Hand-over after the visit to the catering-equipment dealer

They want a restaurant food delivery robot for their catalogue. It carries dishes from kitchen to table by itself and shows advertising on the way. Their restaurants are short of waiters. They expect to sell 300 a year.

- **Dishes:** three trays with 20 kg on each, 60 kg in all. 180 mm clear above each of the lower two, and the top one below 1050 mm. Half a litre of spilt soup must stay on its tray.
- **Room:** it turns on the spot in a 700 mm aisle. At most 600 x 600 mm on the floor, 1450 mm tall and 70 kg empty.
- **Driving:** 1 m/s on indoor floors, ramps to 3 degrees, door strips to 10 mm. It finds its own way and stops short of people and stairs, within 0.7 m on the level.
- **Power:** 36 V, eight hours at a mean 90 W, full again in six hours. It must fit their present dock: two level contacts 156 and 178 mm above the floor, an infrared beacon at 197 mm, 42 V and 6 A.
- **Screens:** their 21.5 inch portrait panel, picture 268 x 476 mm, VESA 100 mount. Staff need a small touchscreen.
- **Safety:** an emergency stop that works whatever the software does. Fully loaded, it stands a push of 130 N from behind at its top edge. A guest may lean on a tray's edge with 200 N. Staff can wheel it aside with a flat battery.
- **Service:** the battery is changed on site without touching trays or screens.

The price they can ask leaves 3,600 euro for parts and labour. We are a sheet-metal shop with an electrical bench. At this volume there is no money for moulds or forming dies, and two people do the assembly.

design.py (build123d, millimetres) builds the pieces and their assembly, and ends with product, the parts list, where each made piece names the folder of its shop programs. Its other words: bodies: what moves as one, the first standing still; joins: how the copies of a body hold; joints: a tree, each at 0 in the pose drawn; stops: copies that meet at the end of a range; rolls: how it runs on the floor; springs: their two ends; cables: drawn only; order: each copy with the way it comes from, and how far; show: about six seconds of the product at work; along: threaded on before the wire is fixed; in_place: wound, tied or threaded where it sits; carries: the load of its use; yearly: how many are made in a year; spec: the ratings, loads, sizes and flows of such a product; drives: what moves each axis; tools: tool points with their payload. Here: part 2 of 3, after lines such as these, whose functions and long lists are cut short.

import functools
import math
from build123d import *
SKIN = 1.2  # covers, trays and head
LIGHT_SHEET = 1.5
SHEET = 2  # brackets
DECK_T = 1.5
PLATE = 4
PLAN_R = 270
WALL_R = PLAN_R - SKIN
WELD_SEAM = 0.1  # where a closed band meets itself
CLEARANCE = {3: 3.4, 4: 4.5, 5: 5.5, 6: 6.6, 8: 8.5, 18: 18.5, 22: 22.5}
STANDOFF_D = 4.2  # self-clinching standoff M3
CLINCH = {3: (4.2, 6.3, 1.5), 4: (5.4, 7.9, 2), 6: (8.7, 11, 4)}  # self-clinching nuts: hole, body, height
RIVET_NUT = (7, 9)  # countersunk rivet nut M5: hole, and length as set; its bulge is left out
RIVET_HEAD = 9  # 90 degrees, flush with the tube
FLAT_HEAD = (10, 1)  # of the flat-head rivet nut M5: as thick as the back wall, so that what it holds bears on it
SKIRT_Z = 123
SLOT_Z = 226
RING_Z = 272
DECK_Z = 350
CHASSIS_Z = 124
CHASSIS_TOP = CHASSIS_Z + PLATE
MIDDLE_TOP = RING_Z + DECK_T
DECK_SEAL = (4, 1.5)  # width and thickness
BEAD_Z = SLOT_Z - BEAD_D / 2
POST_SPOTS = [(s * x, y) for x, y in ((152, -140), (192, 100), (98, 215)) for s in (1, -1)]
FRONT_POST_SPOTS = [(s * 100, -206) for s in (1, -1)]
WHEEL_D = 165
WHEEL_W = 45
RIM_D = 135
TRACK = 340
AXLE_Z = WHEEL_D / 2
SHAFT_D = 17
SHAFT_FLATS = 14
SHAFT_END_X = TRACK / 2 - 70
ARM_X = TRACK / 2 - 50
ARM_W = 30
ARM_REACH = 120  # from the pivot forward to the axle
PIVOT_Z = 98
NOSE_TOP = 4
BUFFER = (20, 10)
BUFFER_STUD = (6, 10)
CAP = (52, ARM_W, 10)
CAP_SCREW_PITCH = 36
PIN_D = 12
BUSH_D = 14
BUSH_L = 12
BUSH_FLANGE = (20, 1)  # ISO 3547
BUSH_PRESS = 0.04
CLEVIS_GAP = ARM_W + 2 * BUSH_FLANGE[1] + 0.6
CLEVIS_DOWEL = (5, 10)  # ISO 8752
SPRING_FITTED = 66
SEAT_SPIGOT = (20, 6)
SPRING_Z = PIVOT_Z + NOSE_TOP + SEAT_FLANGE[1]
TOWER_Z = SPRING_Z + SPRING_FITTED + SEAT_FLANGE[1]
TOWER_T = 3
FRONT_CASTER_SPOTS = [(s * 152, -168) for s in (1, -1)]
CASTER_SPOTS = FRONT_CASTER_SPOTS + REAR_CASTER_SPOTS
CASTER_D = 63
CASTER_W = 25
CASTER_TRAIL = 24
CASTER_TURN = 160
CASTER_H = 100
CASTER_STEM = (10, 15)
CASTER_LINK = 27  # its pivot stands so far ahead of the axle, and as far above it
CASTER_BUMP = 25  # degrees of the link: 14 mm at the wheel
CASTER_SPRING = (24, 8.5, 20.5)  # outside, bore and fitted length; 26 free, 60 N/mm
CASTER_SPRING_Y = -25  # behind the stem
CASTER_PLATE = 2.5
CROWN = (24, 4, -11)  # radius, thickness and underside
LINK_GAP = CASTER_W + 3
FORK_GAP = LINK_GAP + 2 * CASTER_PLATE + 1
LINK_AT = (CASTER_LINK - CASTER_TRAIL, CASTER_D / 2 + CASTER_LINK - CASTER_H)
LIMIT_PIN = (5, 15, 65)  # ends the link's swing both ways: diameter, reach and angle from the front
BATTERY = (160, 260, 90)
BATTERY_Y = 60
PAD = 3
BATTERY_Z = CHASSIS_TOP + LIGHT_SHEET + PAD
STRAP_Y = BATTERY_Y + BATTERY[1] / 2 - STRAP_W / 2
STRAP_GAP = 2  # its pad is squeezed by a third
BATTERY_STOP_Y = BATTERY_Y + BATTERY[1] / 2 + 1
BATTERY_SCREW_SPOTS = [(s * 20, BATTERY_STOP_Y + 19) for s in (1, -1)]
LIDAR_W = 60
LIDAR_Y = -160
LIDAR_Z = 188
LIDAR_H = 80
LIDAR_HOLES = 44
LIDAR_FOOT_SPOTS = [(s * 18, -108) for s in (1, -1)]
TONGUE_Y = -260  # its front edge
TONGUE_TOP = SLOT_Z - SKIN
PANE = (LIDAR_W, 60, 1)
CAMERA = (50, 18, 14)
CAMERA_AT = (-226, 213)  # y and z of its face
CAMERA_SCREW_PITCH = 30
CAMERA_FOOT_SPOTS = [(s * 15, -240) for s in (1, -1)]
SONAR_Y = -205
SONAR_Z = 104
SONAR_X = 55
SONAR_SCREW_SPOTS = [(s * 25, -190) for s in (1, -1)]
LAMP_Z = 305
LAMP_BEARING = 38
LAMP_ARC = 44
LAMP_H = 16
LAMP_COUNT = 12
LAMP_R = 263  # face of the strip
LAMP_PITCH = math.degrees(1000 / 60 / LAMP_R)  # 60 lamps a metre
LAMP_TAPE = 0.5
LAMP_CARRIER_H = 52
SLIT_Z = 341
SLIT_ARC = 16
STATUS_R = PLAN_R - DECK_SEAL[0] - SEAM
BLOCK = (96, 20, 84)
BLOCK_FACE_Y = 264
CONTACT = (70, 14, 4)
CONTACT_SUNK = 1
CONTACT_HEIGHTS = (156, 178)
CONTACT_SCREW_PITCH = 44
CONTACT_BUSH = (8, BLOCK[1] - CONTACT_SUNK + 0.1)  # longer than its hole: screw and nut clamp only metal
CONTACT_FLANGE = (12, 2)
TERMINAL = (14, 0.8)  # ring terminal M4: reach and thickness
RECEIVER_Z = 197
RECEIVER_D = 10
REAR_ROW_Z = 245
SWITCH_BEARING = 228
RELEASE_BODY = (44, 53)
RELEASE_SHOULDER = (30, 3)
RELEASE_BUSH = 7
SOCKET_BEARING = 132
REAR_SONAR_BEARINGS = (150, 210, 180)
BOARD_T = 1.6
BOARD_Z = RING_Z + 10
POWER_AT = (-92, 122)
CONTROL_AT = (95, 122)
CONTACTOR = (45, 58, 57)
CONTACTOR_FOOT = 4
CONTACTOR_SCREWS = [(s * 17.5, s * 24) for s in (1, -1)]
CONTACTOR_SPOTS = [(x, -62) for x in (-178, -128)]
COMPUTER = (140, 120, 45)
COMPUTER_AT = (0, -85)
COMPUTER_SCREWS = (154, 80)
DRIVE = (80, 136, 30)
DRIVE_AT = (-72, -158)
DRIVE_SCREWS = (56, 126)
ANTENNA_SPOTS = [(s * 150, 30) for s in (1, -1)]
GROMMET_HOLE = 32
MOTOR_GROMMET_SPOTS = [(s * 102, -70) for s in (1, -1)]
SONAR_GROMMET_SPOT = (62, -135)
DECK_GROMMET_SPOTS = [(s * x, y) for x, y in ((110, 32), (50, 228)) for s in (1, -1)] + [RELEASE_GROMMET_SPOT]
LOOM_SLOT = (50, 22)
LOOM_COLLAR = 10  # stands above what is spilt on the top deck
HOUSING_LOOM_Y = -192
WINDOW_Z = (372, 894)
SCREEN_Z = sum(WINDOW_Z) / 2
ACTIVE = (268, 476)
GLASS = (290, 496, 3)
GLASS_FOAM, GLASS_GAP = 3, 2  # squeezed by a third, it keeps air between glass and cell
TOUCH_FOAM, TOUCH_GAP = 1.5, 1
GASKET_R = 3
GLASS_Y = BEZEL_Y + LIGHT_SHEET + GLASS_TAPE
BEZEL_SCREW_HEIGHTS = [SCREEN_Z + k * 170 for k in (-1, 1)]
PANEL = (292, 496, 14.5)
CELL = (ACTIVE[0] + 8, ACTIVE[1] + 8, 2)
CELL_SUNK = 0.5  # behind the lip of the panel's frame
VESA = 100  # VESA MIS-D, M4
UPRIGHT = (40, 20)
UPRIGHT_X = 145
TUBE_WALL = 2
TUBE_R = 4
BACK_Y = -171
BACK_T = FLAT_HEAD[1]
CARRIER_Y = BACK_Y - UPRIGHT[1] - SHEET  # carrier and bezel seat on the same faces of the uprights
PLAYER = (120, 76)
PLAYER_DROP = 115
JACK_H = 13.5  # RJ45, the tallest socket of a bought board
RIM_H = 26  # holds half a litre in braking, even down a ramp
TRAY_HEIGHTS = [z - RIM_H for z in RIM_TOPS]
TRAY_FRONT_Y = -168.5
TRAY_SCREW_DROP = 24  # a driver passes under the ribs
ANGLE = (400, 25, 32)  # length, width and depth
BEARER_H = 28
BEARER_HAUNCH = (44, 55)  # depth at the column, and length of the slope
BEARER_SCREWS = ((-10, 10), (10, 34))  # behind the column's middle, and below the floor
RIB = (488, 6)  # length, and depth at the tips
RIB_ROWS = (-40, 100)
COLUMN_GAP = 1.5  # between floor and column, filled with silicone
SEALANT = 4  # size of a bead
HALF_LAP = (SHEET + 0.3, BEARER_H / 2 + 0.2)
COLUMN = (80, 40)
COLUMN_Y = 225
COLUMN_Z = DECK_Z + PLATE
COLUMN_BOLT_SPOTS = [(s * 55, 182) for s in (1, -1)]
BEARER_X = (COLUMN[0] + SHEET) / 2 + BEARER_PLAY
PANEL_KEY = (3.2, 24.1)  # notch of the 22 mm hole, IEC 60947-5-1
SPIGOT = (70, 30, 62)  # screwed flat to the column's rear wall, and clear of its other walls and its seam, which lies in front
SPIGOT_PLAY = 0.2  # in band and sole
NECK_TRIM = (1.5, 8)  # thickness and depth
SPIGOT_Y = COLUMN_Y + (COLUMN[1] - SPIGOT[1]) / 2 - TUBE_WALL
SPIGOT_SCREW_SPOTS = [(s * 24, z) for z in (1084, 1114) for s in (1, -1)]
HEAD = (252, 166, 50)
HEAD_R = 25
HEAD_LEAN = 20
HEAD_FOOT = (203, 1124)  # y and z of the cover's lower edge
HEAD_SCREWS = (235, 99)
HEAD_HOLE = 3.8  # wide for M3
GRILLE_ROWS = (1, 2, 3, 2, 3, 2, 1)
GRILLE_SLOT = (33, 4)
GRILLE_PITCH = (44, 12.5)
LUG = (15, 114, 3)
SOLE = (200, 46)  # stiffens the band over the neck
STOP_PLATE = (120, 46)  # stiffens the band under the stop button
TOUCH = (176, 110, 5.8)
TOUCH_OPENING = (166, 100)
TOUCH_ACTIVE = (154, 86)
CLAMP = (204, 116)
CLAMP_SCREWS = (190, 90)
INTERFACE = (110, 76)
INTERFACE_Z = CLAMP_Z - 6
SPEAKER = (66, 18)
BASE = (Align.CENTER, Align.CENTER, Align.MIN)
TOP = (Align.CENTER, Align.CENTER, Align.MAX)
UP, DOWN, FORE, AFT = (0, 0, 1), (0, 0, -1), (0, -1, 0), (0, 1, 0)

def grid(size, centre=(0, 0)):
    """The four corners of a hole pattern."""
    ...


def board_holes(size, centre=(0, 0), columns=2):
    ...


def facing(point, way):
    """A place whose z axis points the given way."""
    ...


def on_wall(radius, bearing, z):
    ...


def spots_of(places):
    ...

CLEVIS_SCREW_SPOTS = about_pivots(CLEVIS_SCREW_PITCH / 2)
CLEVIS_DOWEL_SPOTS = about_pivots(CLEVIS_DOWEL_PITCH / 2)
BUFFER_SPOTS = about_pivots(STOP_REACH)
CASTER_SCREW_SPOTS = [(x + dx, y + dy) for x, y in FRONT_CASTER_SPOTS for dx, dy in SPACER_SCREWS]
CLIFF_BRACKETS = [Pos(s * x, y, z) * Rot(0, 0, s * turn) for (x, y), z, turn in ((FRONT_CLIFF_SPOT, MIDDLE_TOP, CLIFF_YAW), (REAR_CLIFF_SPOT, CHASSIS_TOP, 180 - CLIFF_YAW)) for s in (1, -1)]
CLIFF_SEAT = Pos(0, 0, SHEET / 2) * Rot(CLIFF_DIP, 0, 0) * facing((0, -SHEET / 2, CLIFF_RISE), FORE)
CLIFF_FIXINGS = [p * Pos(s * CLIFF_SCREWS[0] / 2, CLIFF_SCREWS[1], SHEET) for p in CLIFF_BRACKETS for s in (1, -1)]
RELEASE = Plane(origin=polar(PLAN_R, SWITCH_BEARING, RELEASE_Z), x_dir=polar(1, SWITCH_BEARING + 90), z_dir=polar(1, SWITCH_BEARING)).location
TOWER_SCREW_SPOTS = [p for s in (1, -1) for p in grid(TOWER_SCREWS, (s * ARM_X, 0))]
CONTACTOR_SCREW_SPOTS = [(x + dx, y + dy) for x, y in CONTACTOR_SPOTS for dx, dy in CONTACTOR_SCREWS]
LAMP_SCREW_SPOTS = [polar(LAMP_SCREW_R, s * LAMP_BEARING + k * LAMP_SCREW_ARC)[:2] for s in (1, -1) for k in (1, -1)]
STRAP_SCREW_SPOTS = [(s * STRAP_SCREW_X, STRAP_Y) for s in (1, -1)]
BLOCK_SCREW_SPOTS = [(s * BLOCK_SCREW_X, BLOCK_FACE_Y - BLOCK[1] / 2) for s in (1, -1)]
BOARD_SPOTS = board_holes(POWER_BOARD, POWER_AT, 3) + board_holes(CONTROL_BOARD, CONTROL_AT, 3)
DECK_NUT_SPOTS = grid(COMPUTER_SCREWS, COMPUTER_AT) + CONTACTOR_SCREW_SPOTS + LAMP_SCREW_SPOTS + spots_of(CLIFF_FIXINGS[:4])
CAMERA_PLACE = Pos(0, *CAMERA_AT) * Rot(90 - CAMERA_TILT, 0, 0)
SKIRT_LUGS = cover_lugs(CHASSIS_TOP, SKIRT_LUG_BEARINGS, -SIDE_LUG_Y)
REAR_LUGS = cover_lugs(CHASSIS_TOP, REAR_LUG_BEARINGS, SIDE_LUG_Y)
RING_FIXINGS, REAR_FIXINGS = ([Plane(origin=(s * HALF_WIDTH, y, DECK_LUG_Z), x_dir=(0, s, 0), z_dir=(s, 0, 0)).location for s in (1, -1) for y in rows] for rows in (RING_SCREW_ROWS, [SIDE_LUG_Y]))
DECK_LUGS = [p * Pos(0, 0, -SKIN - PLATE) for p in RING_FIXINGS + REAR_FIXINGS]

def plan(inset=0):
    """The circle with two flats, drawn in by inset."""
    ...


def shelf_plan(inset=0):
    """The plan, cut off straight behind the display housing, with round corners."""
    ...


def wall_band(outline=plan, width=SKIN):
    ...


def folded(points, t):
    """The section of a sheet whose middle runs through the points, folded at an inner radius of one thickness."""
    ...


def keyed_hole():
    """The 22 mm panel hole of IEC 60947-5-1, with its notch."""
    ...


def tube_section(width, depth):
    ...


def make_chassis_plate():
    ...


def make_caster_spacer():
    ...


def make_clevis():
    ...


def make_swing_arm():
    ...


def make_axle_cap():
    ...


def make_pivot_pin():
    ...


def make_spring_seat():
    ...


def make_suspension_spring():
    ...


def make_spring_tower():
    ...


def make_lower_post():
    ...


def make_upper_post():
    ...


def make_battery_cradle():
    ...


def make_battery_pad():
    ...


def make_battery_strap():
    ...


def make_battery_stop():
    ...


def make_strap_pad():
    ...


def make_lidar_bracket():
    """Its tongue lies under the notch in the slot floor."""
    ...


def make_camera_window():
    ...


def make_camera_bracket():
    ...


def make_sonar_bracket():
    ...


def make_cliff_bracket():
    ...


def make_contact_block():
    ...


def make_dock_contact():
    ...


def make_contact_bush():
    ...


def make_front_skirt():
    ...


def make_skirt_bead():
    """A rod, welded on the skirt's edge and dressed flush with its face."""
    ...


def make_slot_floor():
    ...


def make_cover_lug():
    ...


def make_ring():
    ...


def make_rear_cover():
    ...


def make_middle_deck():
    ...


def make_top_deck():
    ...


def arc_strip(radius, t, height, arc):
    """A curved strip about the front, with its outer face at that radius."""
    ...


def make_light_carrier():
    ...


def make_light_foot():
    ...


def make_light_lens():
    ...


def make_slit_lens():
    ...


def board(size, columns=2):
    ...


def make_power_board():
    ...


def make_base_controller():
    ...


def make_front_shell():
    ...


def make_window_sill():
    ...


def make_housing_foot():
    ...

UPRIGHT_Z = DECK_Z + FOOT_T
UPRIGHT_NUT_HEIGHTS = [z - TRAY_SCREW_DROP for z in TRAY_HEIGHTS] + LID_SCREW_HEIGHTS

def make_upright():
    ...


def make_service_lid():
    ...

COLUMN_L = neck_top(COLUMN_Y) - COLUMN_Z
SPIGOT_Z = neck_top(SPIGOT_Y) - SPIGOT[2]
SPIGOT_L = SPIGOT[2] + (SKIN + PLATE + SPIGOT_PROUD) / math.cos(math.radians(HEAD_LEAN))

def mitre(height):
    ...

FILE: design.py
def make_column():
    with BuildPart() as column:
        extrude(tube_section(*COLUMN), COLUMN_L + COLUMN[1])
        split(bisect_by=mitre(COLUMN_L), keep=Keep.BOTTOM)
        with Locations(*[facing((s * COLUMN[0] / 2, y, z - drop - COLUMN_Z), (s, 0, 0)) for z in TRAY_HEIGHTS for s in (1, -1) for y, drop in BEARER_SCREWS]):
            CounterSinkHole(RIVET_NUT[0] / 2, RIVET_HEAD / 2, TUBE_WALL, counter_sink_angle=90)
        with Locations(*[facing((x, COLUMN[1] / 2, z - COLUMN_Z), AFT) for x, z in SPIGOT_SCREW_SPOTS]):
            Hole(CLEARANCE[6] / 2, TUBE_WALL)  # wide for M5, so that the head seats on the mitre
    return column.part


def round_column(gap):
    with BuildSketch() as outline:
        with Locations((0, COLUMN_Y)):
            RectangleRounded(COLUMN[0] + 2 * gap, COLUMN[1] + 2 * gap, TUBE_R + gap)
    return outline.sketch


def tray_floor(outline):
    with BuildPart() as floor:
        extrude(outline(SKIN), SKIN, UP)
        extrude(round_column(COLUMN_GAP), SKIN, mode=Mode.SUBTRACT)
    return floor.part


def make_top_tray_floor():
    return tray_floor(plan)


def make_shelf_floor():
    return tray_floor(shelf_plan)


def tray_rim(outline):
    with BuildPart() as rim:
        with BuildSketch():
            add(wall_band(outline))
            with Locations((0, PLAN_R)):
                Rectangle(WELD_SEAM, 10, mode=Mode.SUBTRACT)
        extrude(amount=RIM_H)
    return rim.part


def make_top_tray_rim():
    return tray_rim(plan)


def make_shelf_rim():
    return tray_rim(shelf_plan)


def make_tray_angle():
    with BuildPart() as angle:
        extrude(Plane.YZ * folded([(ANGLE[1], -SHEET / 2), (SHEET / 2, -SHEET / 2), (SHEET / 2, -ANGLE[2])], SHEET), ANGLE[0] / 2, both=True)
        fillet(angle.edges().filter_by(Axis.Y).group_by(Axis.Z)[0], 5)
        with Locations(*[facing((s * UPRIGHT_X, 0, -TRAY_SCREW_DROP), FORE) for s in (1, -1)]):
            Hole(CLEARANCE[6] / 2, SHEET)
    return angle.part


def make_tray_bearer():
    """From the side: it tucks into the tray angle in front, and deepens beside the column."""
    front, step, rear = BACK_Y + BACK_T + SHEET, BACK_Y + BACK_T + ANGLE[1] + 0.5, COLUMN_Y + COLUMN[1] / 2
    depth, slope = BEARER_HAUNCH
    with BuildPart() as bearer:
        with BuildSketch() as side:
            Polygon((front, -2 * SHEET), (front, -ANGLE[1]), (step, -BEARER_H), (rear - COLUMN[1] - slope, -BEARER_H), (rear - COLUMN[1], -depth), (rear, -depth),
                    (rear, 0), (step, 0), (step, -SHEET), (front + SHEET, -SHEET), align=None)
            fillet(side.vertices().group_by(Axis.Y)[0], 6)
            with Locations(*[(y, 0) for y in RIB_ROWS]):
                Rectangle(HALF_LAP[0], 2 * HALF_LAP[1], mode=Mode.SUBTRACT)
        extrude(amount=SHEET / 2, both=True)
        with Locations(*[(COLUMN_Y + y, -drop) for y, drop in BEARER_SCREWS]):
            Hole(CLEARANCE[6] / 2)
    return bearer.part


def make_tray_rib():
    half, root = RIB[0] / 2, BEARER_X + 20
    with BuildPart() as rib:
        with BuildSketch() as side:
            Polygon((-half, 0), (-half, -RIB[1]), (-root, -BEARER_H), (root, -BEARER_H), (half, -RIB[1]), (half, 0), align=None)
            fillet(side.vertices().group_by(Axis.Y)[1], 4)
            with Locations((0, -BEARER_H)), GridLocations(2 * BEARER_X, 0, 2, 1):
                Rectangle(HALF_LAP[0], 2 * HALF_LAP[1], mode=Mode.SUBTRACT)
        extrude(amount=SHEET / 2, both=True)
    return rib.part


# Head


def head_outline(inset=0):
    with BuildSketch() as outline:
        RectangleRounded(HEAD[0] - 2 * inset, HEAD[1] - 2 * inset, HEAD_R - inset)
    return outline.sketch


def neck_opening(height, t):
    """The way of the slanting spigot through a layer of the head's floor, that starts at a height above its underside; y counts from the cover."""
    lean = math.radians(HEAD_LEAN)
    with BuildSketch() as opening:
        with Locations((0, (SPIGOT_Y - HEAD_FOOT[0]) / math.cos(lean) + (height + t / 2) * math.tan(lean))):
            RectangleRounded(SPIGOT[0] + 2 * SPIGOT_PLAY, SPIGOT[1] / math.cos(lean) + t * math.tan(lean) + 2 * SPIGOT_PLAY, TUBE_R)
    return opening.sketch


def make_head_band():
    with BuildPart() as band:
        with BuildSketch(Plane.XY.offset(SKIN)):
            add(head_outline())
            add(head_outline(SKIN), mode=Mode.SUBTRACT)
            with Locations((COLUMN[0] / 2 + 25, -HEAD[1] / 2)):
                Rectangle(WELD_SEAM, 10, mode=Mode.SUBTRACT)
        extrude(amount=HEAD[2] - SKIN)
        with BuildSketch(Plane.XZ.offset(HEAD[1] / 2)):
            add(neck_opening(0, SKIN))
        extrude(amount=-SKIN, mode=Mode.SUBTRACT)
        with BuildSketch(Plane.XZ.offset(-HEAD[1] / 2)):
            add(Pos(0, HEAD[2] / 2) * keyed_hole())  # for the stop button
        extrude(amount=SKIN, mode=Mode.SUBTRACT)
    return band.part


def make_head_face():
    with BuildPart() as face:
        with BuildSketch():
            add(head_outline(SKIN))
            RectangleRounded(*TOUCH_OPENING, 3, mode=Mode.SUBTRACT)
        extrude(amount=SKIN)
        with Locations(*grid(CLAMP_SCREWS)):
            Hole(STANDOFF_D / 2)
    return face.part


def make_head_sole():
    with BuildPart() as sole:
        with BuildSketch():
            with Locations((0, HEAD[2] - SKIN)):
                RectangleRounded(*SOLE, 3, align=(Align.CENTER, Align.MAX))
            add(neck_opening(SKIN, PLATE), mode=Mode.SUBTRACT)
        extrude(amount=PLATE)
    return sole.part


def make_stop_plate():
    with BuildPart() as plate:
        with BuildSketch():
            with Locations((0, HEAD[2] / 2 - SKIN)):
                RectangleRounded(*STOP_PLATE, 3, align=(Align.CENTER, Align.MAX))
            add(keyed_hole(), mode=Mode.SUBTRACT)
        extrude(amount=SHEET)
    return plate.part


def make_head_lug():
    with BuildPart() as lug:
        with Locations(((HEAD[0] - HEAD_SCREWS[0]) / 2 - SKIN, 0)):
            Box(*LUG, align=(Align.MAX, Align.CENTER, Align.MIN))
        fillet(lug.edges().filter_by(Axis.Z).group_by(Axis.X)[0], 4)
        with GridLocations(0, HEAD_SCREWS[1], 1, 2):
            Hole(3 / 2)
    return lug.part


def make_head_cover():
    with BuildPart() as cover:
        with BuildSketch():
            add(head_outline())
            for row, count in enumerate(GRILLE_ROWS):
                with Locations((0, (row - len(GRILLE_ROWS) // 2) * GRILLE_PITCH[1])), GridLocations(GRILLE_PITCH[0], 0, count, 1):
                    SlotOverall(*GRILLE_SLOT, mode=Mode.SUBTRACT)
        extrude(amount=SKIN)
        with Locations(*grid(HEAD_SCREWS)):
            Hole(HEAD_HOLE / 2)
    return cover.part


def make_head_spigot():
    with BuildPart() as spigot:
        extrude(tube_section(*SPIGOT[:2]), SPIGOT_L + SPIGOT[1])
        split(bisect_by=mitre(SPIGOT_L), keep=Keep.BOTTOM)
        with Locations(*[facing((x, SPIGOT[1] / 2, z - SPIGOT_Z), AFT) for x, z in SPIGOT_SCREW_SPOTS]):
            CounterSinkHole(RIVET_NUT[0] / 2, RIVET_HEAD / 2, TUBE_WALL, counter_sink_angle=90)
    return spigot.part


def make_touch_gasket():
    with BuildPart() as gasket:
        with BuildSketch():
            RectangleRounded(*TOUCH[:2], GASKET_R)
            RectangleRounded(*TOUCH_OPENING, GASKET_R, mode=Mode.SUBTRACT)
        extrude(amount=TOUCH_FOAM)
    return gasket.part


def make_screen_clamp():
    with BuildPart() as clamp:
        with BuildSketch():
            RectangleRounded(*CLAMP, 6)
            with GridLocations(144, 0, 2, 1):
                RectangleRounded(26, 70, 6, mode=Mode.SUBTRACT)  # the screen's leads pass here
        extrude(amount=LIGHT_SHEET)
        with Locations(*grid(CLAMP_SCREWS)):
            Hole(CLEARANCE[3] / 2)
        with Locations(*board_holes(INTERFACE)):
            Hole(STANDOFF_D / 2)
    return clamp.part


# Bought units. The hub motor's z runs outward along its axle from the middle of the tyre.

SHAFT_END = SHAFT_END_X - TRACK / 2
SHAFT_SHOULDER = ARM_X + ARM_W / 2 - TRACK / 2
BEARING_HEIGHTS = (-23, 8)
BEARING = (35, 10)  # 6003-2RS


def make_hub_motor_stator():
    with BuildPart() as stator:
        with BuildSketch(Plane.XZ):
            Polygon((0, SHAFT_END), (SHAFT_D / 2, SHAFT_END), (SHAFT_D / 2, SHAFT_SHOULDER), (11, SHAFT_SHOULDER), (11, -23), (SHAFT_D / 2, -23), (SHAFT_D / 2, -13), (11, -13),
                    (11, -5), (38, -5), (38, -15), (56, -15), (56, 13), (38, 13), (38, 3), (11, 3), (11, 8), (SHAFT_D / 2, 8), (SHAFT_D / 2, 18), (0, 18), align=None)
        revolve(axis=Axis.Z)
        with Locations((0, 0, SHAFT_END)):
            with GridLocations(0, SHAFT_FLATS + 4, 1, 2):
                Box(SHAFT_D, 4, SHAFT_SHOULDER - SHAFT_END, align=BASE, mode=Mode.SUBTRACT)
            Cylinder(4.5, 60, align=BASE, mode=Mode.SUBTRACT)  # the lead leaves here
        with Locations((0, 0, -1)), PolarLocations(25, 6):
            Cylinder(8, 10, mode=Mode.SUBTRACT)
    return stator.part


def make_hub_motor_rotor():
    with BuildPart() as rotor:
        with BuildSketch(Plane.XZ):
            Polygon((11.5, -25), (24, -25), (30, -22), (RIM_D / 2, -22), (RIM_D / 2, 22), (30, 22), (24, 23), (0, 23), (0, 19), (15, 19), (15, 18), (BEARING[0] / 2, 18),
                    (BEARING[0] / 2, 8), (23, 8), (26, 18), (57, 18), (57, -18), (26, -18), (23, -13), (BEARING[0] / 2, -13), (BEARING[0] / 2, -23), (15, -23), (15, -23.5), (11.5, -23.5), align=None)
        revolve(axis=Axis.Z)
        with Locations((0, 0, 22)), PolarLocations(62, 6):
            Cylinder(3.5, 1.5, align=BASE)  # screws of the side cover
    return rotor.part


def make_hub_motor_tyre():
    with BuildPart() as tyre:
        Cylinder(WHEEL_D / 2, WHEEL_W)
        fillet(tyre.edges().filter_by(GeomType.CIRCLE), 8)
        Hole(RIM_D / 2)
    return tyre.part


def make_hub_motor_bearing():
    with BuildPart() as bearing:
        Cylinder(BEARING[0] / 2, BEARING[1], align=BASE)
        Hole(SHAFT_D / 2)
    return bearing.part


def make_caster_stem():
    _, t, underside = CROWN
    with BuildPart() as stem:
        Cylinder(CASTER_STEM[0] / 2, CASTER_STEM[1], align=BASE)
        extrude(key_socket(0, 24), -CASTER_PLATE)
        with Locations((0, 0, -CASTER_PLATE)):
            Cylinder(22, -CASTER_PLATE - underside - t, align=TOP)  # upper race
        Cylinder(6, -underside, align=TOP)  # king pin
        with Locations((0, 0, underside)):
            Cylinder(12, CASTER_PLATE, align=TOP)  # lower race
    return stem.part


def make_caster_fork():
    radius, t, underside = CROWN
    half = FORK_GAP / 2 + CASTER_PLATE
    with BuildPart() as fork:
        with BuildSketch(Plane.YZ):
            with Locations(LINK_AT):
                Circle(9)
            with Locations((0, underside + t / 2)):
                Rectangle(26, t)
            make_hull()
        extrude(amount=half, both=True)
        with Locations((0, 0, underside)):
            Box(FORK_GAP, 2 * radius, CASTER_H, align=TOP, mode=Mode.SUBTRACT)
        with BuildSketch(Plane.XY.offset(underside)):
            Circle(radius)
            with Locations((0, CASTER_SPRING_Y)):
                Circle(CASTER_SPRING[0] / 2 + 1)
            make_hull()
        extrude(amount=t)
        Hole(6.1)
        with Locations((0, CASTER_SPRING_Y, underside)):
            Cylinder(4, 3, align=TOP)  # seats the spring
        with BuildSketch(Plane.YZ):
            with Locations(LINK_AT):
                RegularPolygon(6.5, 6, major_radius=False)  # head and nut of the link's bolt
        extrude(amount=half + 4.5, both=True)
        with Locations(Plane.YZ), Locations(LINK_AT):
            Cylinder(9, FORK_GAP, mode=Mode.SUBTRACT)
            Cylinder(4, FORK_GAP)
            with PolarLocations(LIMIT_PIN[1], 1, LIMIT_PIN[2]):
                Cylinder(LIMIT_PIN[0] / 2, FORK_GAP)
    return fork.part


def make_caster_link():
    axle, half = (-CASTER_LINK, -CASTER_LINK), LINK_GAP / 2 + CASTER_PLATE
    seat = (CASTER_SPRING_Y - LINK_AT[0], CROWN[2] - CASTER_SPRING[2] - LINK_AT[1])
    pin, reach, angle = LIMIT_PIN
    with BuildPart() as link:
        with BuildSketch(Plane.YZ):
            with Locations((0, 0), axle):
                Circle(9)
            with Locations(seat):
                Rectangle(CASTER_SPRING[0], CASTER_PLATE, align=(Align.CENTER, Align.MAX))
            with PolarLocations(reach, 1, angle + CASTER_BUMP / 2):
                Circle(9)
            make_hull()
            Circle(8.1 / 2, mode=Mode.SUBTRACT)
            with BuildLine(mode=Mode.PRIVATE) as swing:
                CenterArc((0, 0), reach, angle, CASTER_BUMP)
            SlotArc(swing.edge(), pin + 0.06, mode=Mode.SUBTRACT)
        extrude(amount=half, both=True)
        Box(LINK_GAP, CASTER_H, CASTER_H, mode=Mode.SUBTRACT)
        with Locations((0, *seat)):
            Box(LINK_GAP, CASTER_SPRING[0], CASTER_PLATE, align=TOP)
            Cylinder(4, 3, align=BASE)
        with BuildSketch(Plane.YZ):
            with Locations(axle):
                RegularPolygon(6.5, 6, major_radius=False)  # head and nut of the axle bolt
        extrude(amount=half + 4.5, both=True)
        with Locations(Plane.YZ), Locations(axle):
            Cylinder(9, CASTER_W + 1, mode=Mode.SUBTRACT)
            Cylinder(4, LINK_GAP)
    return link.part


def make_caster_spring():
    outside, bore, length = CASTER_SPRING
    return sleeve(bore, outside, length)


def make_caster_wheel():
    with BuildPart() as wheel:
        Cylinder(CASTER_D / 2, CASTER_W)
        fillet(wheel.edges().filter_by(GeomType.CIRCLE), 9)
        with BuildSketch(*[Plane.XY.offset(s * CASTER_W / 2) for s in (1, -1)]):
            Circle(21)
            Circle(10, mode=Mode.SUBTRACT)
        extrude(amount=4, both=True, mode=Mode.SUBTRACT)
        Hole(8.1 / 2)
    return wheel.part


def make_pivot_bush():
    with BuildPart() as bush:
        Cylinder((BUSH_D + BUSH_PRESS) / 2, BUSH_L - BUSH_FLANGE[1], align=TOP)
        Cylinder(BUSH_FLANGE[0] / 2, BUSH_FLANGE[1], align=BASE)
        Hole(PIN_D / 2)
    return bush.part


def make_clevis_dowel():
    with BuildPart() as dowel:
        Cylinder(CLEVIS_DOWEL[0] / 2 + 0.02, CLEVIS_DOWEL[1], align=BASE)
        chamfer(dowel.edges().filter_by(GeomType.CIRCLE), 0.4)
        Hole(CLEVIS_DOWEL[0] / 2 - 1)
        Box(CLEVIS_DOWEL[0], 0.4, CLEVIS_DOWEL[1], align=(Align.MIN, Align.CENTER, Align.MIN), mode=Mode.SUBTRACT)
    return dowel.part


def make_rubber_buffer():
    with BuildPart() as buffer:
        Cylinder(BUFFER[0] / 2, BUFFER[1], align=BASE)
        Cylinder(BUFFER_STUD[0] / 2, BUFFER_STUD[1], align=TOP)
    return buffer.part


def make_battery():
    with BuildPart() as pack:
        Box(*BATTERY, align=BASE)
        fillet(pack.edges(), 5)
        with Locations((-50, BATTERY[1] / 2, BATTERY[2] - 25)):
            Box(18, 16, 10)  # XT60 socket
    return pack.part


def make_servo_drive():
    with BuildPart() as drive:
        Box(DRIVE[0], DRIVE[1], 3, align=BASE)
        Box(DRIVE[0], DRIVE[1] - 22, DRIVE[2], align=BASE)
        with Locations((0, 0, DRIVE[2])):
            with GridLocations(DRIVE[0] - 16, 36, 2, 3):
                Box(10, 26, 6, align=BASE)  # sockets for supply, CAN, motors and encoders
            with GridLocations(8, 0, 5, 1):
                Box(2, DRIVE[1] - 30, 6, align=BASE)
        with Locations(*grid(DRIVE_SCREWS)):
            Hole(CLEARANCE[4] / 2)
    return drive.part


def make_contactor():
    width, length, height = CONTACTOR
    with BuildPart() as contactor:
        Box(width, length, height - 15, align=BASE)
        Box(width, length - 26, height, align=BASE)
        with Locations((0, 0, height - 15)), GridLocations(7, length - 13, 4, 2):
            Hole(2.5, 6)  # terminal screws
        with Locations(*[(x, y, CONTACTOR_FOOT) for x, y in CONTACTOR_SCREWS]):
            Box(10, 10, height, align=BASE, mode=Mode.SUBTRACT)
            Hole(CLEARANCE[4] / 2)
    return contactor.part


def make_navigation_computer():
    with BuildPart() as computer:
        Box(COMPUTER_SCREWS[0] + 12, COMPUTER_SCREWS[1] + 20, 2, align=BASE)
        Box(*COMPUTER, align=BASE)
        with Locations((0, 0, COMPUTER[2])), GridLocations(10, 0, 13, 1):
            Box(6, COMPUTER[1], 8, align=TOP, mode=Mode.SUBTRACT)
        with Locations((0, COMPUTER[1] / 2, 22)), GridLocations(22, 0, 6, 1):
            Box(15, 6, 12)  # sockets
        with Locations(*grid(COMPUTER_SCREWS)):
            Hole(CLEARANCE[4] / 2)
    return computer.part


def make_lidar():
    with BuildPart() as lidar:
        with BuildSketch():
            RectangleRounded(LIDAR_W, LIDAR_W, 6)
        extrude(amount=SLOT_Z - LIDAR_Z + 4)
        with Locations((0, 0, SLOT_Z - LIDAR_Z + 4)):
            Cone(LIDAR_W / 2 - 1, LIDAR_W / 2 - 4, LIDAR_H - (SLOT_Z - LIDAR_Z + 4), align=BASE)
        fillet(lidar.edges().sort_by(Axis.Z)[-1], 3)
        with GridLocations(LIDAR_HOLES, LIDAR_HOLES, 2, 2):
            Cylinder(3 / 2, 6, align=BASE, mode=Mode.SUBTRACT)
    return lidar.part


def make_depth_camera():
    with BuildPart() as camera:
        Box(*CAMERA, align=TOP)
        fillet(camera.edges().filter_by(Axis.Z), 4)
        with GridLocations(14, 0, 2, 1):
            Hole(4, 0.5)  # lamp and lens
        with Locations((0, 0, -CAMERA[2])), GridLocations(CAMERA_SCREW_PITCH, 0, 2, 1):
            Cylinder(3 / 2, 6, align=BASE, mode=Mode.SUBTRACT)
    return camera.part


def panel_part(thread, length, head_d, head_h, edge=1):
    """A unit for a round panel hole: its head stands on z = 0, its threaded body points to -z."""
    with BuildPart() as unit:
        Cylinder(head_d / 2, head_h, align=BASE)
        fillet(unit.edges().sort_by(Axis.Z)[-1], edge)
        Cylinder(thread / 2, length, align=TOP)
    return unit.part


def make_sonar():
    with BuildPart() as sonar:
        add(panel_part(18, 24, 23, 3))
        with Locations((0, 0, 3)):
            Hole(7.5, 0.6)
    return sonar.part


def make_cliff_sensor():
    with BuildPart() as sensor:
        add(panel_part(18, 24, 23, 3))
        with Locations((0, 0, 3)), GridLocations(5, 0, 2, 1):
            Hole(2, 0.6)  # lamp and lens
    return sensor.part


def make_antenna():
    return panel_part(18, 12, 48, 14, 6)


def make_main_switch():
    with BuildPart() as switch:
        add(panel_part(22, 28, 27, 3))
        Cylinder(9, 5, align=BASE)
    return switch.part


def panel_key(height):
    """The lug that lies in the notch of a 22 mm hole."""
    with BuildPart() as lug:
        Box(PANEL_KEY[0] - 0.3, PANEL_KEY[1] - CLEARANCE[22] / 2 - 0.3, height, align=(Align.CENTER, Align.MIN, Align.MIN))
    return lug.part


def make_release_switch():
    """Its body lies behind the cover; bush and knob pass out through the hole."""
    with BuildPart() as switch:
        Box(6, 20, 2 * RELEASE_BUSH, align=BASE)
        fillet(switch.edges().group_by(Axis.Z)[-1], 2)
        Cylinder(22 / 2, RELEASE_BUSH, align=BASE)
        add(panel_key(SKIN))
        Cylinder(RELEASE_SHOULDER[0] / 2, RELEASE_SHOULDER[1], align=TOP)
        with Locations((0, 0, -RELEASE_SHOULDER[1])):
            Cylinder(RELEASE_BODY[0] / 2, RELEASE_BODY[1] - RELEASE_SHOULDER[1], align=TOP)
    return switch.part


def make_charge_socket():
    with BuildPart() as socket:
        add(panel_part(22, 20, 27, 4))
        with Locations((0, 0, 4)):
            Hole(8, 12)
        with Locations((0, 0, -8)), PolarLocations(4, 3):
            Cylinder(1, 8, align=BASE)
    return socket.part


def make_stop_button():
    with BuildPart() as button:
        with Locations((0, 0, 12)):
            Cylinder(20, 11, align=BASE)
        fillet(button.edges().sort_by(Axis.Z)[-1], 6)
        Cylinder(9, 12, align=BASE)
        add(panel_part(22, 24, 30, 4))
        with Locations((0, 0, 0.3 - SHEET)):
            add(panel_key(SHEET - 0.3))
    return button.part


def make_dock_receiver():
    return panel_part(RECEIVER_D, BLOCK[1] + 2, 13, 2)


def make_grommet(t, bore=GROMMET_HOLE - 5):
    with BuildPart() as grommet:
        Cylinder(GROMMET_HOLE / 2, t, align=BASE)
        with Locations((0, 0, -1), (0, 0, t + 1)):
            Cylinder(GROMMET_HOLE / 2 + 2, 2)
        Hole(bore / 2)
    return grommet.part

def make_loom_grommet():
    with BuildPart() as grommet:
        with BuildSketch():
            SlotOverall(*LOOM_SLOT)
        extrude(amount=DECK_T)
        for z, height in ((-2, 2), (DECK_T, LOOM_COLLAR)):
            with BuildSketch(Plane.XY.offset(z)):
                SlotOverall(*[v + 4 for v in LOOM_SLOT])
            extrude(amount=height)
        with BuildSketch():
            SlotOverall(*[v - 5 for v in LOOM_SLOT])
        extrude(amount=DECK_T + LOOM_COLLAR, both=True, mode=Mode.SUBTRACT)
    return grommet.part


def make_neck_grommet():
    """Edge trim, laid round the spigot's mouth."""
    t, depth = NECK_TRIM
    with BuildPart() as trim:
        with BuildSketch(Plane.XY.offset(-SPIGOT[1])):
            RectangleRounded(*SPIGOT[:2], TUBE_R)
            RectangleRounded(*[v - 2 * (TUBE_WALL + t) for v in SPIGOT[:2]], t, mode=Mode.SUBTRACT)
        extrude(amount=2 * SPIGOT[1])
        split(bisect_by=mitre(t), keep=Keep.BOTTOM)
        split(bisect_by=mitre(-depth), keep=Keep.TOP)
        with Locations((0, 0, -SPIGOT_L)):
            add(make_head_spigot(), mode=Mode.SUBTRACT)
    return trim.part


def make_deck_seal():
    with BuildPart() as seal:
        extrude(wall_band(width=DECK_SEAL[0]), DECK_SEAL[1], DOWN)
    return seal.part


def make_column_seal():
    with BuildPart() as bead:
        extrude(round_column(COLUMN_GAP), SKIN)
        extrude(Pos(0, 0, SKIN) * round_column(SEALANT), SEALANT - 0.5, taper=45)
        extrude(round_column(0), SKIN + SEALANT, mode=Mode.SUBTRACT)
    return bead.part


def make_wall_seal():
    with BuildPart() as bead:
        Box(ANGLE[0], TRAY_FRONT_Y - BACK_Y - BACK_T, SEALANT, align=(Align.CENTER, Align.MAX, Align.MAX))
    return bead.part


def make_ring_terminal():
    with BuildPart() as terminal:
        Cylinder(4, TERMINAL[1], align=BASE)
        Box(TERMINAL[0], 4, TERMINAL[1], align=(Align.MIN, Align.CENTER, Align.MIN))
        with Locations((TERMINAL[0], 0, TERMINAL[1])):
            Box(7, 4, 4, align=(Align.MAX, Align.CENTER, Align.MAX))  # the crimped barrel
        Hole(4.3 / 2)
    return terminal.part


def make_light_strip():
    return arc_strip(LAMP_R, LAMP_TAPE, LAMP_H - 4, LAMP_ARC + 2)


def make_lamp():  # 5050 LED
    with BuildPart() as lamp:
        Box(5, 5, 1.6, align=BASE)
    return lamp.part


def make_status_light():
    return arc_strip(STATUS_R, 5, 2 * (DECK_Z - DECK_T - SLIT_Z), SLIT_ARC + 2)


def make_cover_glass():
    with BuildPart() as glass:
        with BuildSketch():
            RectangleRounded(GLASS[0], GLASS[1], 3)
        extrude(amount=-GLASS[2])
    return glass.part


PANEL_Y = GLASS_Y + GLASS[2] + GLASS_GAP
PANEL_DEPTH = CARRIER_Y - PANEL_Y


def make_display_panel():
    with BuildPart() as panel:
        Box(*PANEL, align=TOP)
        Box(190, 300, PANEL_DEPTH, align=TOP)
        Box(ACTIVE[0] + 2, ACTIVE[1] + 2, CELL_SUNK, align=TOP, mode=Mode.SUBTRACT)
        with Locations((0, 0, -CELL_SUNK)):
            Box(*CELL, align=TOP, mode=Mode.SUBTRACT)
        with Locations((0, 0, -PANEL_DEPTH)), GridLocations(VESA, VESA, 2, 2):
            Cylinder(4 / 2, 9, align=BASE, mode=Mode.SUBTRACT)
    return panel.part


def make_display_cell():
    with BuildPart() as cell:
        Box(*CELL, align=TOP)
    return cell.part


def make_touchscreen():
    with BuildPart() as screen:
        Box(*TOUCH, align=TOP)
        Box(*TOUCH_ACTIVE, 1, align=TOP, mode=Mode.SUBTRACT)
    return screen.part


def make_touchscreen_cell():
    with BuildPart() as cell:
        Box(*TOUCH_ACTIVE, 1, align=TOP)
    return cell.part


def module(size):
    """A bought board with its processor, and a row of sockets along its lower edge."""
    with BuildPart() as unit:
        add(board(size))
        with Locations((0, 8, BOARD_T)):
            Box(28, 28, 8, align=BASE)
            with GridLocations(64, 16, 2, 2):
                Box(14, 10, 1.2, align=BASE)
        with Locations((0, 7 - size[1] / 2, BOARD_T)), GridLocations(20, 0, 4, 1):
            Box(16, 14, JACK_H, align=BASE)
    return unit.part


def make_player_board():
    return module(PLAYER)


def make_interface_board():
    return module(INTERFACE)


def make_speaker():
    with BuildPart() as speaker:
        with BuildSketch(Plane.XZ):
            Polygon((SPEAKER[0] / 2 - 4, 0), (SPEAKER[0] / 2, 0), (SPEAKER[0] / 2, 3), (15, 11), (16, SPEAKER[1]), (0, SPEAKER[1]), (0, 5), (9, 7), align=None)
        revolve(axis=Axis.Z)
    return speaker.part


# Standard parts

CAP_HEADS = {3: (5.5, 2.5), 4: (7, 3), 5: (8.5, 4), 6: (10, 5)}  # ISO 4762: head, key
BUTTON_HEADS = {3: (5.7, 1.65, 2), 4: (7.6, 2.2, 2.5), 5: (9.5, 2.75, 3), 6: (10.5, 3.3, 4)}  # ISO 7380: head, height, key


def key_socket(height, key):
    with BuildSketch(Plane.XY.offset(height)) as socket:
        RegularPolygon(key / 2, 6, major_radius=False)
    return socket.sketch


@functools.cache
def cap_screw(d, length):
    head, key = CAP_HEADS[d]
    with BuildPart() as screw:
        Cylinder(head / 2, d, align=BASE)
        Cylinder(d / 2, length, align=TOP)
        extrude(key_socket(d, key), -0.55 * d, mode=Mode.SUBTRACT)
    return screw.part


@functools.cache
def button_screw(d, length):
    head, height, key = BUTTON_HEADS[d]
    with BuildPart() as screw:
        with BuildSketch(Plane.XZ):
            with BuildLine():
                Polyline((0.7 * key, height), (0, height), (0, -length), (d / 2, -length), (d / 2, 0), (head / 2, 0), (head / 2, 0.15 * height))
                RadiusArc((head / 2, 0.15 * height), (0.7 * key, height), -0.7 * head)
            make_face()
        revolve(axis=Axis.Z)
        extrude(key_socket(height, key), -0.6 * height, mode=Mode.SUBTRACT)
    return screw.part


@functools.cache
def sunk_screw(length):  # ISO 10642 M4
    with BuildPart() as screw:
        Cone(4 / 2, 8.96 / 2, 2.48, align=TOP)
        Cylinder(4 / 2, length, align=TOP)
        extrude(key_socket(0, 2.5), -1.5, mode=Mode.SUBTRACT)
    return screw.part


@functools.cache
def nut(d, across, height, collar=0):
    with BuildPart() as body:
        extrude(key_socket(0, across), height)
        if collar:
            Cylinder(0.44 * across, height + collar, align=BASE)
        Hole(d / 2)
    return body.part


@functools.cache
def sleeve(bore, outside, length):
    with BuildPart() as body:
        Cylinder(outside / 2, length, align=BASE)
        Hole(bore / 2)
    return body.part


@functools.cache
def clinch_nut(d):
    hole, across, height = CLINCH[d]
    with BuildPart() as body:
        Cylinder(across / 2, height, align=BASE)
        Cylinder(hole / 2, 0.9, align=TOP)
        Hole(d / 2)
    return body.part


def make_rivet_nut():
    with BuildPart() as body:
        Cylinder(RIVET_NUT[0] / 2, RIVET_NUT[1], align=BASE)
        Cone(RIVET_HEAD / 2, RIVET_NUT[0] / 2, (RIVET_HEAD - RIVET_NUT[0]) / 2, align=BASE)
        Hole(5 / 2)
    return body.part


def make_flat_rivet_nut():
    with BuildPart() as body:
        Cylinder(RIVET_NUT[0] / 2, RIVET_NUT[1], align=BASE)
        Cylinder(FLAT_HEAD[0] / 2, FLAT_HEAD[1], align=TOP)
        Hole(5 / 2)
    return body.part


def make_deck_stud():
    with BuildPart() as stud:
        Cylinder(6 / 2, 12, align=BASE)
    return stud.part


def make_post_stud():
    with BuildPart() as stud:
        Cylinder(6 / 2, 25, align=TOP)
    return stud.part


# Places

SIDES = (1, -1)
ARMS = [Plane(origin=(s * ARM_X, ARM_REACH, PIVOT_Z), x_dir=AFT, z_dir=(1, 0, 0)).location for s in SIDES]
HUBS = [Plane(origin=(s * TRACK / 2, 0, AXLE_Z), x_dir=(0, s, 0), z_dir=(s, 0, 0)).location for s in SIDES]
SWIVELS = [Pos(x, y, CASTER_H) * Rot(0, 0, CASTER_TURN) for x, y in CASTER_SPOTS]
CASTER_LINKS = [p * Pos(0, *LINK_AT) for p in SWIVELS]
CASTER_SPRINGS = [p * Pos(0, CASTER_SPRING_Y, CROWN[2] - CASTER_SPRING[2]) for p in SWIVELS]
CASTER_AXLES = [p * Pos(0, -CASTER_TRAIL, CASTER_D / 2 - CASTER_H) * Rot(0, 90, 0) for p in SWIVELS]
LIGHTS = [Rot(0, 0, s * LAMP_BEARING) for s in SIDES]
LAMPS = [on_wall(LAMP_R, s * LAMP_BEARING + (k - (LAMP_COUNT - 1) / 2) * LAMP_PITCH, LAMP_Z) for s in SIDES for k in range(LAMP_COUNT)]
DOCK = Plane(origin=(0, BLOCK_FACE_Y, CHASSIS_TOP), x_dir=(-1, 0, 0), z_dir=AFT).location
CONTACTS = [DOCK * Pos(0, z - CHASSIS_TOP, CONTACT[2] - CONTACT_SUNK) for z in CONTACT_HEIGHTS]
CONTACT_SCREWS = [c * Pos(s * CONTACT_SCREW_PITCH / 2, 0, 0) for s in SIDES for c in CONTACTS]
CONTACT_BUSHES = [p * Pos(0, 0, -CONTACT[2] - CONTACT_BUSH[1]) for p in CONTACT_SCREWS]
TERMINALS = [p * Pos(0, 0, -CONTACT_FLANGE[1] - TERMINAL[1]) for p in CONTACT_BUSHES[2:]]
CLIFF_SENSORS = [p * CLIFF_SEAT for p in CLIFF_BRACKETS]
FRONT_SONARS = [facing((s * SONAR_X, SONAR_Y, SONAR_Z), FORE) for s in SIDES]
REAR_SONARS = [on_wall(PLAN_R, b, REAR_ROW_Z) for b in REAR_SONAR_BEARINGS]
SWITCH, SOCKET = (on_wall(PLAN_R, b, REAR_ROW_Z) for b in (SWITCH_BEARING, SOCKET_BEARING))
RELEASE_SEAT = RELEASE * Pos(0, 0, math.sqrt(WALL_R**2 - (RELEASE_SHOULDER[0] / 2) ** 2) - PLAN_R)
ANTENNAS = [Pos(x, y, DECK_Z) for x, y in ANTENNA_SPOTS]
HEAD_PLACE = Pos(0, *HEAD_FOOT) * Rot(HEAD_LEAN, 0, 0) * Plane(origin=(0, 0, HEAD[1] / 2), x_dir=(-1, 0, 0), z_dir=AFT).location
UPRIGHT_FIXINGS = [facing((s * UPRIGHT_X, BACK_Y, z), AFT) for z in UPRIGHT_NUT_HEIGHTS for s in SIDES]
ANGLE_FIXINGS, LID_FIXINGS = UPRIGHT_FIXINGS[:6], UPRIGHT_FIXINGS[6:]
BEARER_FIXINGS = [facing((s * COLUMN[0] / 2, COLUMN_Y + y, z - drop), (s, 0, 0)) for z in TRAY_HEIGHTS for s in SIDES for y, drop in BEARER_SCREWS]
NECK_FIXINGS = [facing((x, SPIGOT_Y + SPIGOT[1] / 2, z), AFT) for x, z in SPIGOT_SCREW_SPOTS]
BEZEL_FIXINGS = [facing((s * UPRIGHT_X, BACK_Y - UPRIGHT[1], z), AFT) for s in SIDES for z in BEZEL_SCREW_HEIGHTS]
HEAD_FLOOR = Pos(0, *HEAD_FOOT) * Rot(HEAD_LEAN, 0, 0)
STOP = HEAD_FLOOR * Pos(0, HEAD[2] / 2, HEAD[1])  # on top of the head, so that a press cannot tip the robot forward
TURNED_OVER = Rot(0, 180, 0)
CAP_Z = AXLE_Z - SHAFT_FLATS / 2 - CAP[2]
PIN_SHOULDER_X = ARM_X - CLEVIS_GAP / 2
PLAYER_Y = CARRIER_Y + 6


def upright_at(y, z=SCREEN_Z):
    """A place in the display housing, with its y up and its z to the front."""
    return Plane(origin=(0, y, z), x_dir=(1, 0, 0), z_dir=FORE).location


def behind_wall(place, across):
    """Where a nut bears on the hollow side of the rolled wall."""
    return place * Pos(0, 0, math.sqrt(WALL_R**2 - across**2 / 3) - PLAN_R) * TURNED_OVER


def row(spots, z, way=UP):
    return [facing((x, y, z), way) for x, y in spots]


PLAYER_PLACE = upright_at(PLAYER_Y, SCREEN_Z - PLAYER_DROP) * TURNED_OVER
INTERFACE_PLACE = HEAD_PLACE * Pos(0, 0, INTERFACE_Z) * TURNED_OVER

if __name__ == "__main__":
    spacer, clevis, arm, cap, pin, seat = make_caster_spacer(), make_clevis(), make_swing_arm(), make_axle_cap(), make_pivot_pin(), make_spring_seat()
    spring, tower, bush, dowel, buffer = make_suspension_spring(), make_spring_tower(), make_pivot_bush(), make_clevis_dowel(), make_rubber_buffer()
    stator, rotor, tyre, bearing = make_hub_motor_stator(), make_hub_motor_rotor(), make_hub_motor_tyre(), make_hub_motor_bearing()
    caster_stem, fork, link, caster_spring, caster_wheel = make_caster_stem(), make_caster_fork(), make_caster_link(), make_caster_spring(), make_caster_wheel()
    lower_post, upper_post, stud, deck_stud, cover_lug = make_lower_post(), make_upper_post(), make_post_stud(), make_deck_stud(), make_cover_lug()
    contact, contact_bush, terminal, contactor = make_dock_contact(), make_contact_bush(), make_ring_terminal(), make_contactor()
    sonar, cliff_bracket, cliff_sensor, antenna = make_sonar(), make_cliff_bracket(), make_cliff_sensor(), make_antenna()
    rivet_nut, flat_rivet_nut, column_seal, wall_seal = make_rivet_nut(), make_flat_rivet_nut(), make_column_seal(), make_wall_seal()
    light_carrier, light_foot, lens, strip, lamp = make_light_carrier(), make_light_foot(), make_light_lens(), make_light_strip(), make_lamp()
    sill, upright, lid, lug = make_window_sill(), make_upright(), make_service_lid(), make_head_lug()
    lead_bush, grommet, loom_grommet = make_grommet(PLATE, 6), make_grommet(DECK_T), make_loom_grommet()
    shelf_floor, shelf_rim, angle, bearer, rib = make_shelf_floor(), make_shelf_rim(), make_tray_angle(), make_tray_bearer(), make_tray_rib()

    assembly = Compound(children=[
        Pos(0, 0, CHASSIS_Z) * make_chassis_plate(),  # Chassis plate-1
        Pos(*SONAR_GROMMET_SPOT, CHASSIS_Z) * make_grommet(PLATE),  # Chassis grommet-1
        *[p * lead_bush for p in row(MOTOR_GROMMET_SPOTS, CHASSIS_Z)],  # Lead bush
        *[Pos(x, y, CASTER_H) * spacer for x, y in FRONT_CASTER_SPOTS],  # Caster spacer
        *[Pos(x, y, CASTER_H) * caster_stem for x, y in CASTER_SPOTS],  # Caster stem
        *[p * fork for p in SWIVELS],  # Caster fork
        *[p * link for p in CASTER_LINKS],  # Caster link
        *[p * caster_spring for p in CASTER_SPRINGS],  # Caster spring
        *[p * caster_wheel for p in CASTER_AXLES],  # Caster wheel
        *[p * cap_screw(6, 16) for p in row(CASTER_SCREW_SPOTS, CHASSIS_TOP)],  # Caster screw
        *[Pos(s * ARM_X, ARM_REACH, PIVOT_Z) * Rot(0, 0, 90 - 90 * s) * clevis for s in SIDES],  # Clevis
        *[p * dowel for p in row(CLEVIS_DOWEL_SPOTS, CHASSIS_Z - PLATE)],  # Clevis dowel
        *[p * button_screw(6, 16) for p in row(CLEVIS_SCREW_SPOTS, CHASSIS_Z - PLATE, DOWN)],  # Clevis screw
        *[p * nut(6, 10, 5.2, 1.8) for p in row(CLEVIS_SCREW_SPOTS, CHASSIS_TOP)],  # Suspension nut
        *[p * arm for p in ARMS],  # Swing arm
        *[p * Rot(0, 90 - 90 * k, 0) * Pos(0, 0, ARM_W / 2) * bush for p in ARMS for k in SIDES],  # Pivot bush
        *[facing((s * PIN_SHOULDER_X, ARM_REACH, PIVOT_Z), (s, 0, 0)) * pin for s in SIDES],  # Pivot pin
        *[facing((s * (PIN_SHOULDER_X - PLATE), ARM_REACH, PIVOT_Z), (-s, 0, 0)) * nut(8, 13, 6.8, 2.4) for s in SIDES],  # Pivot nut
        *[p * stator for p in HUBS],  # Hub motor stator
        *[p * rotor for p in HUBS],  # Hub motor rotor
        *[p * tyre for p in HUBS],  # Hub motor tyre
        *[p * Pos(0, 0, z) * bearing for p in HUBS for z in BEARING_HEIGHTS],  # Hub motor bearing
        *[Pos(s * ARM_X, 0, CAP_Z) * Rot(0, 0, 90) * cap for s in SIDES],  # Axle cap
        *[facing((s * ARM_X, k * CAP_SCREW_PITCH / 2, CAP_Z), DOWN) * cap_screw(6, 20) for s in SIDES for k in SIDES],  # Axle screw
        *[facing((s * ARM_X, 0, z), way) * seat for z, way in ((PIVOT_Z + NOSE_TOP, UP), (TOWER_Z, DOWN)) for s in SIDES],  # Spring seat
        *[facing((s * ARM_X, 0, z), way) * cap_screw(5, 20) for z, way in ((SPRING_Z + SEAT_SPIGOT[1], UP), (SPRING_Z + SPRING_FITTED - SEAT_SPIGOT[1], DOWN)) for s in SIDES],  # Seat screw
        *[Pos(s * ARM_X, 0, SPRING_Z) * spring for s in SIDES],  # Suspension spring
        *[Pos(s * ARM_X, 0, CHASSIS_TOP) * tower for s in SIDES],  # Spring tower
        *[Pos(s * ARM_X, 0, TOWER_Z + TOWER_T) * nut(5, 8, 4.7, 1.5) for s in SIDES],  # Seat nut
        *[p * button_screw(4, 8) for p in row(TOWER_SCREW_SPOTS, CHASSIS_TOP + TOWER_T)],  # Tower screw
        *[p * buffer for p in row(BUFFER_SPOTS, CHASSIS_Z, DOWN)],  # Rubber buffer
        Pos(0, BATTERY_Y, CHASSIS_TOP) * make_battery_cradle(),  # Battery cradle-1
        Pos(0, BATTERY_Y, BATTERY_Z - PAD) * make_battery_pad(),  # Battery pad-1
        Pos(0, BATTERY_Y, BATTERY_Z) * make_battery(),  # Battery-1
        Pos(0, STRAP_Y, BATTERY_Z + BATTERY[2] + STRAP_GAP - PAD) * make_strap_pad(),  # Strap pad-1
        Pos(0, STRAP_Y, CHASSIS_TOP) * make_battery_strap(),  # Battery strap-1
        *[p * button_screw(4, 6) for p in row(STRAP_SCREW_SPOTS, CHASSIS_TOP + SHEET)],  # Strap screw
        Pos(0, BATTERY_STOP_Y, CHASSIS_TOP) * make_battery_stop(),  # Battery stop-1
        *[p * button_screw(4, 8) for p in row(BATTERY_SCREW_SPOTS, CHASSIS_Z, DOWN)],  # Battery screw
        Pos(*DRIVE_AT, CHASSIS_TOP) * make_servo_drive(),  # Servo drive-1
        *[p * button_screw(4, 8) for p in row(grid(DRIVE_SCREWS, DRIVE_AT), CHASSIS_TOP + 3)],  # Drive screw
        Pos(0, LIDAR_Y, CHASSIS_TOP) * make_lidar_bracket(),  # Lidar bracket-1
        Pos(0, LIDAR_Y, LIDAR_Z) * make_lidar(),  # Lidar-1
        *[p * button_screw(3, 6) for p in row(grid((LIDAR_HOLES, LIDAR_HOLES), (0, LIDAR_Y)), LIDAR_Z - SHEET, DOWN)],  # Lidar screw
        Pos(0, TONGUE_Y + PANE[1] / 2, TONGUE_TOP) * make_camera_window(),  # Camera window-1
        Pos(0, CAMERA_AT[0], CHASSIS_TOP) * make_camera_bracket(),  # Camera bracket-1
        CAMERA_PLACE * make_depth_camera(),  # Depth camera-1
        *[CAMERA_PLACE * Pos(s * CAMERA_SCREW_PITCH / 2, 0, -CAMERA[2] - SHEET) * TURNED_OVER * button_screw(3, 6) for s in SIDES],  # Camera screw
        Pos(0, SONAR_Y, CHASSIS_Z) * make_sonar_bracket(),  # Sonar bracket-1
        *[p * button_screw(4, 6) for p in row(LIDAR_FOOT_SPOTS + CAMERA_FOOT_SPOTS, CHASSIS_TOP + SHEET) + row(SONAR_SCREW_SPOTS, CHASSIS_Z - SHEET, DOWN)],  # Bracket screw
        *[p * sonar for p in FRONT_SONARS + REAR_SONARS],  # Ultrasonic sensor
        *[p * cliff_bracket for p in CLIFF_BRACKETS],  # Cliff bracket
        *[p * button_screw(4, 6) for p in CLIFF_FIXINGS],  # Cliff screw
        *[p * cliff_sensor for p in CLIFF_SENSORS],  # Cliff sensor
        *[p * nut(18, 24, 4) for p in [*(q * Pos(0, 0, -t) * TURNED_OVER for units, t in ((FRONT_SONARS + CLIFF_SENSORS, SHEET), (ANTENNAS, DECK_T)) for q in units), *(behind_wall(q, 24) for q in REAR_SONARS)]],  # Sensor nut
        DOCK * make_contact_block(),  # Contact block-1
        *[p * contact for p in CONTACTS],  # Dock contact
        *[p * contact_bush for p in CONTACT_BUSHES],  # Contact bush
        *[p * sunk_screw(35) for p in CONTACT_SCREWS],  # Contact screw
        *[p * terminal for p in TERMINALS],  # Ring terminal
        *[p * TURNED_OVER * nut(4, 7, 3.2, 1.8) for p in [q * Pos(0, 0, -CONTACT_FLANGE[1]) for q in CONTACT_BUSHES[:2]] + TERMINALS],  # Contact nut
        DOCK * Pos(0, RECEIVER_Z - CHASSIS_TOP, 0) * make_dock_receiver(),  # Dock receiver-1
        *[p * button_screw(5, 16) for p in row(BLOCK_SCREW_SPOTS, CHASSIS_Z, DOWN)],  # Block screw
        *[Pos(x, y, CHASSIS_TOP) * lower_post for x, y in POST_SPOTS],  # Lower post
        *[p * cap_screw(6, 16) for p in row(POST_SPOTS, CHASSIS_Z, DOWN)],  # Post screw
        Pos(0, 0, SKIRT_Z) * make_front_skirt(),  # Front skirt-1
        Pos(0, 0, BEAD_Z) * make_skirt_bead(),  # Skirt bead-1
        Pos(0, 0, SLOT_Z) * make_slot_floor(),  # Slot floor-1
        Pos(0, 0, SKIRT_Z) * make_rear_cover(),  # Rear cover-1
        *[p * cover_lug for p in SKIRT_LUGS + REAR_LUGS + DECK_LUGS],  # Cover lug
        *[p * button_screw(4, 8) for p in row(spots_of(SKIRT_LUGS + REAR_LUGS), CHASSIS_Z, DOWN)],  # Skirt screw
        *[p * button_screw(4, 6) for p in RING_FIXINGS + REAR_FIXINGS],  # Cover screw
        SWITCH * make_main_switch(),  # Main switch-1
        RELEASE_SEAT * make_release_switch(),  # Release switch-1
        SOCKET * make_charge_socket(),  # Charge socket-1
        *[p * nut(22, 27, 4) for p in (behind_wall(SWITCH, 27), behind_wall(SOCKET, 27), STOP * Pos(0, 0, -SKIN - SHEET) * TURNED_OVER, RELEASE)],  # Panel nut
        Pos(0, 0, RING_Z) * make_middle_deck(),  # Middle deck-1
        Pos(0, 0, RING_Z) * make_ring(),  # Ring-1
        *[p * grommet for p in row(DECK_GROMMET_SPOTS, RING_Z)],  # Deck grommet
        *[p * stud for p in row(POST_SPOTS, RING_Z + (DECK_T + 25) / 2)],  # Post stud
        *[p * deck_stud for p in row(FRONT_POST_SPOTS, RING_Z)],  # Deck stud
        *[Pos(x, y, MIDDLE_TOP) * upper_post for x, y in POST_SPOTS + FRONT_POST_SPOTS],  # Upper post
        *[p * button_screw(6, 12) for p in row(POST_SPOTS[2:4], DECK_Z)],  # Deck screw
        *[p * sleeve(3, STANDOFF_D, BOARD_Z - RING_Z) for p in row(BOARD_SPOTS, RING_Z)],  # Board standoff
        Pos(*POWER_AT, BOARD_Z) * make_power_board(),  # Power board-1
        Pos(*CONTROL_AT, BOARD_Z) * make_base_controller(),  # Base controller-1
        *[p * button_screw(3, 6) for p in row(BOARD_SPOTS, BOARD_Z + BOARD_T)],  # Board screw
        Pos(*COMPUTER_AT, MIDDLE_TOP) * make_navigation_computer(),  # Navigation computer-1
        *[p * clinch_nut(4) for p in row(DECK_NUT_SPOTS, RING_Z, DOWN)],  # Deck nut
        *[p * button_screw(4, 6) for p in row(grid(COMPUTER_SCREWS, COMPUTER_AT), MIDDLE_TOP + 2)],  # Computer screw
        *[Pos(x, y, MIDDLE_TOP) * contactor for x, y in CONTACTOR_SPOTS],  # Contactor
        *[p * button_screw(4, 8) for p in row(CONTACTOR_SCREW_SPOTS, MIDDLE_TOP + CONTACTOR_FOOT)],  # Contactor screw
        *[Pos(0, 0, MIDDLE_TOP + LAMP_CARRIER_H / 2) * p * light_carrier for p in LIGHTS],  # Light carrier
        *[Pos(0, 0, MIDDLE_TOP) * p * light_foot for p in LIGHTS],  # Light foot
        *[Pos(0, 0, LAMP_Z) * p * strip for p in LIGHTS],  # LED strip
        *[p * lamp for p in LAMPS],  # LED
        *[Pos(0, 0, LAMP_Z) * p * lens for p in LIGHTS],  # Light lens
        *[p * button_screw(4, 8) for p in row(LAMP_SCREW_SPOTS, MIDDLE_TOP + PLATE)],  # Light screw
        Pos(0, 0, SLIT_Z) * make_slit_lens(),  # Slit lens-1
        Pos(0, 0, SLIT_Z) * make_status_light(),  # Status light-1
        Pos(0, 0, DECK_Z - DECK_T) * make_top_deck(),  # Top deck-1
        Pos(0, 0, DECK_Z - DECK_T) * make_deck_seal(),  # Deck seal-1
        *[p * clinch_nut(6) for p in row(COLUMN_BOLT_SPOTS, DECK_Z - DECK_T, DOWN)],  # Clinch nut
        *[Pos(0, y, DECK_Z - DECK_T) * loom_grommet for y in (COLUMN_Y, HOUSING_LOOM_Y)],  # Loom grommet
        *[p * antenna for p in ANTENNAS],  # Antenna
        Pos(0, 0, DECK_Z) * make_housing_foot(),  # Housing foot-1
        Pos(0, 0, DECK_Z) * make_front_shell(),  # Front shell-1
        *[Pos(0, 0, z) * sill for z in (WINDOW_Z[0] - SKIN, WINDOW_Z[1])],  # Window sill
        *[Pos(s * UPRIGHT_X, BACK_Y - UPRIGHT[1] / 2, UPRIGHT_Z) * upright for s in SIDES],  # Upright
